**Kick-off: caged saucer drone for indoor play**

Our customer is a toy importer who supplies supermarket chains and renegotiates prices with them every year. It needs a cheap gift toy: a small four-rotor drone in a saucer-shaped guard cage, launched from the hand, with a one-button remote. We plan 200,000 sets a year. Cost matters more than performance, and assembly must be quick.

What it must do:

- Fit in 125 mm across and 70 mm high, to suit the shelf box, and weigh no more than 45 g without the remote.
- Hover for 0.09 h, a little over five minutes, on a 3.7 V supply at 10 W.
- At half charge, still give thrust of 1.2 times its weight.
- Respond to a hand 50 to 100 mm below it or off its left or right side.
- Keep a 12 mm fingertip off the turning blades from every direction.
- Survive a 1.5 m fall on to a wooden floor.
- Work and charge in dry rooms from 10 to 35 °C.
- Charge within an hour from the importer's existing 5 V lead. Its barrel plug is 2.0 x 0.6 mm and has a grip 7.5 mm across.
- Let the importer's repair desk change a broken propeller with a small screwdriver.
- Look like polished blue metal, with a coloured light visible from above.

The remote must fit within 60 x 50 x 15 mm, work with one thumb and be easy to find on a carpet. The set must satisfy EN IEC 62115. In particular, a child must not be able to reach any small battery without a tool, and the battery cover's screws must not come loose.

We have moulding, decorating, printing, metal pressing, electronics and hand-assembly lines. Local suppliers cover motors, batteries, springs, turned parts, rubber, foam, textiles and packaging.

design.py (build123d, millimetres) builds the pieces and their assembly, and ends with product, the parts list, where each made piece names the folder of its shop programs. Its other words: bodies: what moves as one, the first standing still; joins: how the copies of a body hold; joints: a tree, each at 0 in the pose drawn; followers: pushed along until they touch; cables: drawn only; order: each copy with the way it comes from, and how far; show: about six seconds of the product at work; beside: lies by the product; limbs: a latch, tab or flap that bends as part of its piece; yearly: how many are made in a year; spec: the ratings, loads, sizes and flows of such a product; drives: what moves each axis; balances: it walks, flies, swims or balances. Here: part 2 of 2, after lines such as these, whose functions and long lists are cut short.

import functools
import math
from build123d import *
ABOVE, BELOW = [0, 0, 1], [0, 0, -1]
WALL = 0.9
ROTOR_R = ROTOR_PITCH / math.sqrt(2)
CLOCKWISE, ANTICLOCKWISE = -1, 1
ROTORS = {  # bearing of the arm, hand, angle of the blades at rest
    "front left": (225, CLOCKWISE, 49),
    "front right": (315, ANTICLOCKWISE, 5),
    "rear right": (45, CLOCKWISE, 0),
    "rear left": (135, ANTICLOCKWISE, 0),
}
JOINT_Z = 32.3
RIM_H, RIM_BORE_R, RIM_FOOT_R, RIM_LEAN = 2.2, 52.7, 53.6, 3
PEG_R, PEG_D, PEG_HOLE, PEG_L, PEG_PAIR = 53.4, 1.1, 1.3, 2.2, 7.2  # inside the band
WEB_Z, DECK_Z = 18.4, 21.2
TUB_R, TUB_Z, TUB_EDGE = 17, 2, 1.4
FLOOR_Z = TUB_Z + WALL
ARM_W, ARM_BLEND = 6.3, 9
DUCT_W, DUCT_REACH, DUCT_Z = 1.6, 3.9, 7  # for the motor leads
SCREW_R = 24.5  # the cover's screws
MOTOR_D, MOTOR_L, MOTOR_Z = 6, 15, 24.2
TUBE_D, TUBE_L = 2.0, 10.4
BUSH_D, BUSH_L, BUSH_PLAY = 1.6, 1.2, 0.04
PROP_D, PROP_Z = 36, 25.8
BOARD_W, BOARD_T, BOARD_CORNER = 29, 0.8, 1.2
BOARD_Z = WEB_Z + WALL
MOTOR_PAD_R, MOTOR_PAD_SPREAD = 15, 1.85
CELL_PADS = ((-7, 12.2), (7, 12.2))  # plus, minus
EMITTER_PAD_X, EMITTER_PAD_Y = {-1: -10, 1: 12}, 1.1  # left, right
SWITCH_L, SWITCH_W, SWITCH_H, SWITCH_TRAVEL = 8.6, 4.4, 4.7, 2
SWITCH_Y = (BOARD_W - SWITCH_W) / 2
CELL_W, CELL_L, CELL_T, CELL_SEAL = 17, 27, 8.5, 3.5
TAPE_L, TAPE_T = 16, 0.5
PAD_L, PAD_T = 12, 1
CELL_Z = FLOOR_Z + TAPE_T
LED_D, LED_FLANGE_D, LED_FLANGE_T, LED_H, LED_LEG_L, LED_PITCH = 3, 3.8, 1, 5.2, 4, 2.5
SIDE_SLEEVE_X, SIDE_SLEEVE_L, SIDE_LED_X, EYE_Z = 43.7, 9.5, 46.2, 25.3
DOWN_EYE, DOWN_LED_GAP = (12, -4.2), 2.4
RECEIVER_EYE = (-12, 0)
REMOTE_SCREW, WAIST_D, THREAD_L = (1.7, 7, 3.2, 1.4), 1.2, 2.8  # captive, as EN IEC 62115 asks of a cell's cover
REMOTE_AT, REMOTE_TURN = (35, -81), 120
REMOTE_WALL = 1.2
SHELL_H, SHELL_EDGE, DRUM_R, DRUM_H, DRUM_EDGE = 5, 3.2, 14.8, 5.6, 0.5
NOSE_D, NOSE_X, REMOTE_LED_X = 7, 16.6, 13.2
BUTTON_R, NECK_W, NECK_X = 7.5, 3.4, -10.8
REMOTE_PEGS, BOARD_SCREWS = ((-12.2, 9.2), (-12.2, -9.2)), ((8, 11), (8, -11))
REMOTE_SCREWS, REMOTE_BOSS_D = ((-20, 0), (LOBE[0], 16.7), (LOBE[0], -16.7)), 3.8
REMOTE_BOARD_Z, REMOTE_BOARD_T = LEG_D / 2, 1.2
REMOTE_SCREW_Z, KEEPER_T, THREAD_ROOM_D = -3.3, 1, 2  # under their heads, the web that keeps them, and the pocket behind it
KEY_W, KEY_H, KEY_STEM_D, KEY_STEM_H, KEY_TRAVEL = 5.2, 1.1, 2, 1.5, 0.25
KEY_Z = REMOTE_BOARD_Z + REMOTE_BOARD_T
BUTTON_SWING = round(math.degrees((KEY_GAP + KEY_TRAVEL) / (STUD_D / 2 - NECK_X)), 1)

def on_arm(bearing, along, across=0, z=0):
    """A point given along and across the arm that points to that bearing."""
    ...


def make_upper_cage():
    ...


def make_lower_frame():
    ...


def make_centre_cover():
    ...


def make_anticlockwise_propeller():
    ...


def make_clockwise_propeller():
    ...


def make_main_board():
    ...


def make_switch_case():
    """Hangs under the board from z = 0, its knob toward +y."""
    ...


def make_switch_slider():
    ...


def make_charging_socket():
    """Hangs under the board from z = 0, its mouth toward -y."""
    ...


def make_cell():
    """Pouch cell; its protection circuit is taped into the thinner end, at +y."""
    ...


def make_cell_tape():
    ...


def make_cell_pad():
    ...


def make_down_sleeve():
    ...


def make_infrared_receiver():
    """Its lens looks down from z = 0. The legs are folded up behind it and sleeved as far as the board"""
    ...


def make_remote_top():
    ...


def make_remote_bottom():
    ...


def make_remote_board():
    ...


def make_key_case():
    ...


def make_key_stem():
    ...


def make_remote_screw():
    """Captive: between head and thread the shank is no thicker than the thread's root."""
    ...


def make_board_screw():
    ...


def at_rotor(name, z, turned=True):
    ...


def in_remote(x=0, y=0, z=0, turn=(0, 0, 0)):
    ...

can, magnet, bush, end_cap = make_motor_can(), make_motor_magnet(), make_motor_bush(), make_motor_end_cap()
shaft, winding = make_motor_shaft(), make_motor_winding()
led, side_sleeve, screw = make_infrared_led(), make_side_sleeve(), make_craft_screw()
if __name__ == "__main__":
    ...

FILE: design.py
    assembly = Compound(children=[
        Location() * make_lower_frame(),  # Lower frame-1
        Location() * make_upper_cage(),  # Upper cage-1
        Location((0, 0, DECK_Z)) * make_centre_cover(),  # Centre cover-1
        *[Location(on_arm(b, SCREW_R, 0, WEB_Z), (180, 0, 0)) * screw for b, _, _ in ROTORS.values()],  # Cover screw
        *[Location(on_arm(b, PEG_R, 0, JOINT_Z - RIM_H), (180, 0, 0)) * screw for b, _, _ in ROTORS.values()],  # Cage screw
        *[at_rotor(n, MOTOR_Z, False) * can for n in ROTORS],  # Motor can
        *[at_rotor(n, MOTOR_Z - TUBE_L + 0.2, False) * magnet for n in ROTORS],  # Motor magnet
        *[at_rotor(n, MOTOR_Z - depth, False) * bush for n in ROTORS for depth in (BUSH_L, TUBE_L)],  # Motor bush
        *[at_rotor(n, MOTOR_Z, False) * end_cap for n in ROTORS],  # Motor end cap
        *[at_rotor(n, MOTOR_Z) * shaft for n in ROTORS],  # Motor shaft
        *[at_rotor(n, MOTOR_Z) * winding for n in ROTORS],  # Motor winding
        *[at_rotor(n, PROP_Z) * make_clockwise_propeller() for n in ROTORS if ROTORS[n][1] == CLOCKWISE],  # Clockwise propeller
        *[at_rotor(n, PROP_Z) * make_anticlockwise_propeller() for n in ROTORS if ROTORS[n][1] == ANTICLOCKWISE],  # Anticlockwise propeller
        Location((0, 0, BOARD_Z)) * make_main_board(),  # Main board-1
        Location((0, SWITCH_Y, BOARD_Z)) * make_switch_case(),  # Switch case-1
        Location((-SWITCH_TRAVEL / 2, SWITCH_Y, BOARD_Z - SWITCH_H / 2)) * make_switch_slider(),  # Switch slider-1
        Location((0, -BOARD_W / 2, BOARD_Z)) * make_charging_socket(),  # Charging socket-1
        Location((0, 0, CELL_Z)) * make_cell(),  # Cell-1
        Location((0, 0, CELL_Z - TAPE_T)) * make_cell_tape(),  # Cell tape-1
        Location((0, (PAD_L - CELL_L) / 2, CELL_Z + CELL_T)) * make_cell_pad(),  # Cell pad-1
        *[Location((s * SIDE_SLEEVE_X, 0, EYE_Z), (0, s * 90, 0)) * side_sleeve for s in (-1, 1)],  # Side sleeve
        *[Location((s * SIDE_LED_X, 0, EYE_Z), (0, s * 90, 0)) * led for s in (-1, 1)],  # Side emitter
        Location((*DOWN_EYE, FLOOR_Z)) * make_down_sleeve(),  # Down sleeve-1
        Location((*DOWN_EYE, BOARD_Z - DOWN_LED_GAP), (180, 0, 90)) * led,  # Down emitter-1
        Location((*RECEIVER_EYE, FLOOR_Z)) * make_infrared_receiver(),  # Infrared receiver-1
        in_remote() * make_remote_bottom(),  # Remote bottom-1
        in_remote() * make_remote_top(),  # Remote top-1
        in_remote(z=REMOTE_BOARD_Z) * make_remote_board(),  # Remote board-1
        in_remote(z=KEY_Z) * make_key_case(),  # Key case-1
        in_remote(z=KEY_Z) * make_key_stem(),  # Key stem-1
        in_remote(x=REMOTE_LED_X, turn=(0, 90, 90)) * led,  # Remote emitter-1
        *[in_remote(x, y, REMOTE_SCREW_Z, turn=(180, 0, 0)) * make_remote_screw() for x, y in REMOTE_SCREWS],  # Remote screw
        *[in_remote(x, y, REMOTE_BOARD_Z, turn=(180, 0, 0)) * make_board_screw() for x, y in BOARD_SCREWS],  # Board screw
    ])


def lead(d, finish, *way):
    """A wire of the craft through (point, direction) pairs."""
    return {"d": d, "finish": finish, "through": [["frame", list(point), list(direction)] for point, direction in way]}


def motor_lead(bearing, side, finish):
    """From the end cap, up the duct, through the groove beside the screw's collar, to the board's corner."""
    at = lambda along, across, z: on_arm(bearing, along, side * across, z)
    cap_z, duct_r, beside = MOTOR_Z - MOTOR_L, ROTOR_R - DUCT_REACH, MOTOR_PAD_SPREAD
    inward, groove = at(-1, 0, 0), ARM_W / 2 - WALL - 0.3
    return lead(0.5, finish,
                (at(duct_r + 3.3, 0.35, cap_z), (0, 0, -1)), (at(duct_r + 1.65, 0.35, cap_z - 1.65), inward), (at(duct_r, 0.35, cap_z), (0, 0, 1)),
                (at(duct_r, 0.35, BOARD_Z - 0.6), (0, 0, 1)), (at(duct_r - 1.3, 1.2, BOARD_Z + 0.9), at(-1, 0.6, 0)), (at(SCREW_R, groove, BOARD_Z + 0.6), inward),
                (at(MOTOR_PAD_R + 4, beside, BOARD_Z + 2.4), inward), (at(MOTOR_PAD_R + 1.6, beside, BOARD_Z + 2.4), inward), (at(MOTOR_PAD_R, beside, BOARD_Z + BOARD_T), (0, 0, -1)))


def emitter_leads(side):
    """From a side emitter's legs, over the spoke and through the cover's notch to the board."""
    # The thick, short one is no conductor, but the heat-shrink sleeving on the red one
    inward, leg_x, y = (-side, 0, 0), side * (SIDE_LED_X - LED_LEG_L + 1), EMITTER_PAD_Y
    to_pad = lambda y: [((side * (TUB_R + 1), y, DECK_Z + 1.2), inward), ((EMITTER_PAD_X[side] + side * 2.3, y, DECK_Z + 1.2), inward), ((EMITTER_PAD_X[side], y, BOARD_Z + BOARD_T), (0, 0, -1))]
    upper, sleeve_end = ((leg_x, 0, EYE_Z + LED_PITCH / 2), inward), ((side * 32, y / 2, EYE_Z - 0.9), (-side, 0, -0.3))
    lower = [((leg_x, 0, EYE_Z - LED_PITCH / 2), inward), ((side * 35, -y, DECK_Z + 1.2), (-side, 0, -0.1))]
    return [lead(0.7, "red rubber", upper, sleeve_end, *to_pad(y)), lead(1.8, "black rubber", upper, sleeve_end), lead(0.7, "black rubber", *lower, *to_pad(-y))]


def cell_lead(pad, finish):
    """From the protection circuit to the board, in a loop that lets the board be lifted out."""
    bend, x, y, z, turn_y = 3.2, math.copysign(0.8, pad[0]), CELL_L / 2 - 1.8, CELL_Z + CELL_T - 1.5, 1.5
    out_z, back_z, across = z + bend, BOARD_Z - bend, (pad[0] - x, 0, BOARD_Z - z - 2 * bend)
    return lead(1.0, finish, ((x, y, z), ABOVE), ((x, y - bend, out_z), (0, -1, 0)), ((x, turn_y, out_z), (0, -1, 0)),
                (((x + pad[0]) / 2, turn_y - bend, (out_z + back_z) / 2), across),
                ((pad[0], turn_y, back_z), (0, 1, 0)), ((pad[0], pad[1] - bend, back_z), (0, 1, 0)), ((*pad, BOARD_Z), ABOVE))


def motor_copies(k):
    return [f"Motor {part}-{k}" for part in ("can", "magnet", "end cap", "shaft", "winding")] + [f"Motor bush-{2 * k - 1}", f"Motor bush-{2 * k}"]


BLUE = "#1f9bf5 chrome"  # evaporated aluminium, insulated by blue lacquer
MOTOR = "coreless motor 0615 3.7 V 1.4 A 70000 rpm, 0.65 ohm winding"  # 19,000 rpm a volt; the winding is chosen for the thrust
SWITCH = "slide switch SK12D07 SPDT 0.5 A"
INFRARED_LED = "infrared LED 3 mm 1.3 V 0.03 W"  # 940 nm, 25 mA
KEY = "tact switch TL3342 5.2 x 5.2 x 1.5, 2.6 N"
PROPELLERS = ("Clockwise propeller-1", "Anticlockwise propeller-1", "Clockwise propeller-2", "Anticlockwise propeller-2")
LEAD_COLOURS = {CLOCKWISE: ("red rubber", "blue rubber"), ANTICLOCKWISE: ("black rubber", "white rubber")}  # red and white go to the plus pads
NUMBERED = list(enumerate(ROTORS, 1))


def spin(front_left, front_right, rear_right, rear_left):
    """Turns that each rotor has made, each in its own sense."""
    return {f"{n} rotor": 360 * ROTORS[n][1] * turns for n, turns in zip(ROTORS, (front_left, front_right, rear_right, rear_left))}


product = {
    "name": "UFO mini drone with water-droplet remote",
    "yearly": 200000,
    "pieces": {
        "Lower frame": {"folder": "lower_frame", "material": "ABS", "finish": BLUE},
        "Upper cage": {"folder": "upper_cage", "material": "ABS", "finish": BLUE},
        "Centre cover": {"folder": "centre_cover", "material": "ABS", "finish": BLUE},
        "Clockwise propeller": {"folder": "clockwise_propeller", "material": "PA6", "finish": "black plastic"},
        "Anticlockwise propeller": {"folder": "anticlockwise_propeller", "material": "PA6", "finish": "black plastic"},
        "Main board": {"folder": "main_board", "material": "FR4", "finish": "green plastic"},
        "Cell tape": {"folder": "cell_tape", "material": "foam", "finish": "black foam"},
        "Cell pad": {"folder": "cell_pad", "material": "foam", "finish": "black foam"},
        "Side sleeve": {"folder": "side_sleeve", "material": "silicone", "finish": "black rubber"},
        "Down sleeve": {"folder": "down_sleeve", "material": "silicone", "finish": "black rubber"},
        "Remote top": {"folder": "remote_top", "material": "ABS", "finish": "#fbcb2d plastic"},
        "Remote bottom": {"folder": "remote_bottom", "material": "ABS", "finish": "#fbcb2d plastic"},
        "Remote board": {"folder": "remote_board", "material": "FR4", "finish": "green plastic"},
        "Motor can": {"bought": MOTOR, "material": "steel", "finish": "nickel", "grams": 0.74},
        "Motor magnet": {"bought": MOTOR, "material": "steel", "finish": "dark grey steel", "grams": 0.73},
        "Motor bush": {"bought": MOTOR, "material": "sintered bronze", "finish": "bronze", "grams": 0.01},
        "Motor end cap": {"bought": MOTOR, "material": "PA6", "finish": "white plastic", "grams": 0.05},
        "Motor shaft": {"bought": MOTOR, "material": "stainless steel 420", "finish": "steel", "grams": 0.08},
        "Motor winding": {"bought": MOTOR, "material": "copper", "finish": "copper", "grams": 0.28},
        "Cell": {"bought": "lithium polymer cell 851725 3.7 V 300 mAh 25C, 2C charge, with protection circuit", "finish": "aluminium", "grams": 7.8},
        "Switch case": {"bought": SWITCH, "material": "steel", "finish": "nickel", "grams": 0.35},
        "Switch slider": {"bought": SWITCH, "material": "PA6", "finish": "black plastic", "grams": 0.08},
        "Charging socket": {"bought": "DC socket 2.0 x 0.6 mm 5 V 1 A", "material": "PA6", "finish": "black plastic", "grams": 0.4},
        "Side emitter": {"bought": INFRARED_LED, "finish": "clear", "grams": 0.1},
        "Down emitter": {"bought": INFRARED_LED, "finish": "clear", "grams": 0.1},
        "Remote emitter": {"bought": INFRARED_LED, "finish": "clear", "grams": 0.1},
        "Infrared receiver": {"bought": "infrared receiver 38 kHz 2.5 to 5.5 V, legs at 2.54", "finish": "black plastic", "grams": 0.25},
        "Key case": {"bought": KEY, "material": "steel", "finish": "nickel", "grams": 0.08},
        "Key stem": {"bought": KEY, "material": "brass C260", "finish": "brass", "grams": 0.02},
        "Cover screw": {"bought": "TAPPING 1.4x5"},
        "Cage screw": {"bought": "TAPPING 1.4x5"},
        "Board screw": {"bought": "TAPPING 1.4x4"},
        "Remote screw": {"bought": "captive thread-forming screw 1.7 x 7, pan head, waist 1.2", "material": "steel", "finish": "zinc steel", "grams": 0.15,
                         "threads": [{"male": True, "d": REMOTE_SCREW[0], "pitch": -0.5, "from": [0, 0, THREAD_L - REMOTE_SCREW[1]], "to": [0, 0, -REMOTE_SCREW[1]]}]},
    },
    "bodies": {
        "frame": ["Lower frame-1"],
        **{f"{n} rotor": [f"Motor shaft-{k}", f"Motor winding-{k}", PROPELLERS[k - 1]] for k, n in NUMBERED},
        "slider": ["Switch slider-1"],
        "key stem": ["Key stem-1"],
    },
    "joins": [
        *[[f"Motor can-{k}", "Lower frame-1", "press"] for k, _ in NUMBERED],  # and trapped between the ledge and the cover's cup
        *[[PROPELLERS[k - 1], f"Motor shaft-{k}", "press"] for k, _ in NUMBERED],
        ["Cell tape-1", "Lower frame-1", "glue"], ["Cell-1", "Cell tape-1", "glue"], ["Cell pad-1", "Cell-1", "glue"],  # self-adhesive
        ["Switch case-1", "Main board-1", "solder"], ["Charging socket-1", "Main board-1", "solder"], ["Down emitter-1", "Main board-1", "solder"],
        ["Down sleeve-1", "Down emitter-1", "press"],
        ["Infrared receiver-1", "Main board-1", "solder"],
        *[[f"Side emitter-{k}", f"Side sleeve-{k}", "press"] for k in (1, 2)],
        *[[f"Side sleeve-{k}", "Lower frame-1", "press"] for k in (1, 2)],
        ["Key case-1", "Remote board-1", "solder"], ["Remote emitter-1", "Remote board-1", "solder"],
    ],
    "joints": [
        *[{"name": f"{n} rotor", "type": "hinge", "on": "frame", "moves": f"{n} rotor", "at": on_arm(ROTORS[n][0], ROTOR_R, 0, MOTOR_Z), "axis": ABOVE} for n in ROTORS],
        {"name": "power", "type": "slide", "on": "frame", "moves": "slider", "at": [0, SWITCH_Y, BOARD_Z - SWITCH_H / 2], "axis": [1, 0, 0], "range": [0, SWITCH_TRAVEL]},
        {"name": "key", "type": "slide", "on": "frame", "moves": "key stem", "at": list(in_remote(z=KEY_Z + KEY_H).position), "axis": BELOW, "range": [0, KEY_TRAVEL]},
    ],
    # Only the disc and its neck move; the corners of the box are fixed shell
    "limbs": [{"name": "button", "of": "Remote top-1", "box": [[NECK_X, -BUTTON_R - 0.3, 2], [BUTTON_R + 0.3, BUTTON_R + 0.3, DRUM_H + 0.1]],
               "at": list(in_remote(x=NECK_X, z=DRUM_H - REMOTE_WALL / 2).position), "axis": on_arm(REMOTE_TURN, 0, 1), "range": [0, BUTTON_SWING]}],
    "followers": [{"joint": "key", "between": ["Key stem-1", "button"], "toward": -1}],
    # Direct drives, 0.49 mN m an ampere. Cell, protection circuit, leads and shunt have 0.14 ohm together, so a half-empty cell (3.7 V) gives 2.9 V at full throttle:
    # 39,000 rpm, 0.6 mN m and 1.4 A a motor, and 61 g of thrust in free air. Cage, arms and rings take some 15% of it; 52 g are left, 1.27 times the craft's weight, before what the two outer guard rings take at their full size.
    # Rated is the torque of a steady climb; peak is that of one motor as it speeds up, at 2.6 A.
    "drives": [{"joint": f"{n} rotor", "by": [f"Motor can-{k}", f"Motor shaft-{k}"], "rated": 0.0005, "peak": 0.0012, "speed": 70000 * 6, "brake": False} for k, n in NUMBERED],
    "balances": True,
    "beside": ["Remote top-1"],
    # Rails
    #   VBAT  3.7 V from the cell (7.5 A allowed) by its red and black leads to J1: 3 A hovering, 5.5 A at full thrust. The shunt R14 measures it.
    #         U1 starts the motors over 0.3 s, staggers their pulses, and holds the current under 6 A and the cell over 2.8 V.
    #   VSW   VBAT through the slide switch, 0.1 A: regulator, colour LED U5, infrared emitters. With it off, the motors' gates are held low.
    #   +2V8  from the regulator U3, 10 mA: controller U1 (works from 2.0 V), inertial sensor U2 (1.8 V), infrared receiver (2.5 V).
    #   VUSB  5 V from the socket: the charger U4 is set to 0.36 A, lights D8 until it ends the charge at 4.2 V, and waits while the thermistor R17 is too warm or too cold.
    #   The remote runs on its own CR2032, 3 V, 28 mA while the key is down.
    #   The cell's protection circuit cuts off on a short, on overcharge and when it is empty. The board has 70 um copper: its 1.8 trunk bears 8 A.
    # Loads
    #   Motors 1 to 4 (1.4 A, 4.5 A stalled): low-side switches Q1 to Q4 (5.7 A) with diodes D1 to D4, two leads each to the pads M1 to M4.
    #   A jammed motor draws more than its throttle accounts for: U1 sees that at the shunt and stops all four within 0.2 s, as it does on a knock or upside down.
    #   Side emitters: Q5 and Q6, a red and a black lead each to D5 and D6. Down emitter: Q7, on its own legs at D7.
    #   Receiver: on its own legs at J3. Its lens stands out of the tub's floor, and sees the whole left beam, and the lower edge of the right one from 50 mm beyond the rim.
    #   There are no brakes or encoders.
    "cables": [
        *[motor_lead(b, side, finish) for b, hand, _ in ROTORS.values() for side, finish in zip((1, -1), LEAD_COLOURS[hand])],
        *emitter_leads(-1), *emitter_leads(1),
        *[cell_lead(pad, finish) for pad, finish in zip(CELL_PADS, ("red rubber", "black rubber"))],
    ],
    "order": [
        {"put": ["Lower frame-1"]},
        {"put": ["Cell tape-1"], "from": ABOVE, "travel": 34},
        {"put": ["Cell-1"], "from": ABOVE, "travel": 38},
        {"put": ["Cell pad-1"], "from": ABOVE, "travel": 42},
        {"group": "board", "steps": [
            {"put": ["Main board-1"]},
            {"put": ["Switch case-1", "Switch slider-1"], "from": BELOW, "travel": 10},
            {"put": ["Charging socket-1", "Down emitter-1", "Infrared receiver-1"], "from": BELOW, "travel": 10},
            {"put": ["Down sleeve-1"], "from": BELOW, "travel": 12}]},
        {"put": ["@board"], "from": ABOVE, "travel": 55},
        *[{"put": motor_copies(k), "from": ABOVE, "travel": 40} for k, _ in NUMBERED],
        *[step for k, side in ((1, -1), (2, 1)) for step in (
            {"group": f"side eye {k}", "steps": [{"put": [f"Side sleeve-{k}"]}, {"put": [f"Side emitter-{k}"], "from": [-side, 0, 0], "travel": 10}]},
            {"put": [f"@side eye {k}"], "path": [[-side * 8, 0, 0], [0, 0, 15]]})],
        {"put": ["Centre cover-1"], "from": ABOVE, "travel": 70},
        {"put": [f"Cover screw-{k}" for k, _ in NUMBERED], "from": BELOW, "travel": 22},
        {"put": list(PROPELLERS), "from": ABOVE, "travel": 80},
        {"put": ["Upper cage-1"], "from": ABOVE, "travel": 100},
        {"put": [f"Cage screw-{k}" for k, _ in NUMBERED], "from": BELOW, "travel": 34},
        {"group": "sender", "steps": [
            {"put": ["Remote board-1"]},
            {"put": ["Key case-1", "Key stem-1"], "from": ABOVE, "travel": 5},
            {"put": ["Remote emitter-1"], "from": BELOW, "travel": 5}]},
        {"group": "remote", "steps": [
            {"put": ["Remote top-1"]},
            {"put": ["@sender"], "from": BELOW, "travel": 15},
            {"put": ["Board screw-1", "Board screw-2"], "from": BELOW, "travel": 14},
            {"put": ["Remote bottom-1"], "from": BELOW, "travel": 24},
            {"put": [f"Remote screw-{k}" for k in (1, 2, 3)], "from": BELOW, "travel": 14}]},
        {"put": ["@remote"], "from": [0, -1, 0], "travel": 40},
    ],
    "show": [
        {"move": {"power": SWITCH_TRAVEL}, "seconds": 0.5},
        {"light": True, "seconds": 0.4},
        {"move": {"button": BUTTON_SWING}, "seconds": 0.3},
        {"move": {"button": 0, **spin(1, 1, 1, 1)}, "seconds": 0.8},
        {"move": spin(6, 6, 6, 6), "seconds": 1.6, "steady": True},
        {"move": spin(10, 8, 8, 10), "seconds": 1.2, "steady": True},
        {"move": spin(12, 12, 12, 12), "seconds": 1.2, "steady": True},
    ],
    # Mass is an estimate: 41 g for the craft, 10 g for the remote. Watts and hours are those of hovering.
    "spec": {"grams": 51, "volts": 3.7, "watts": 10.8, "run_hours": 0.09},
}
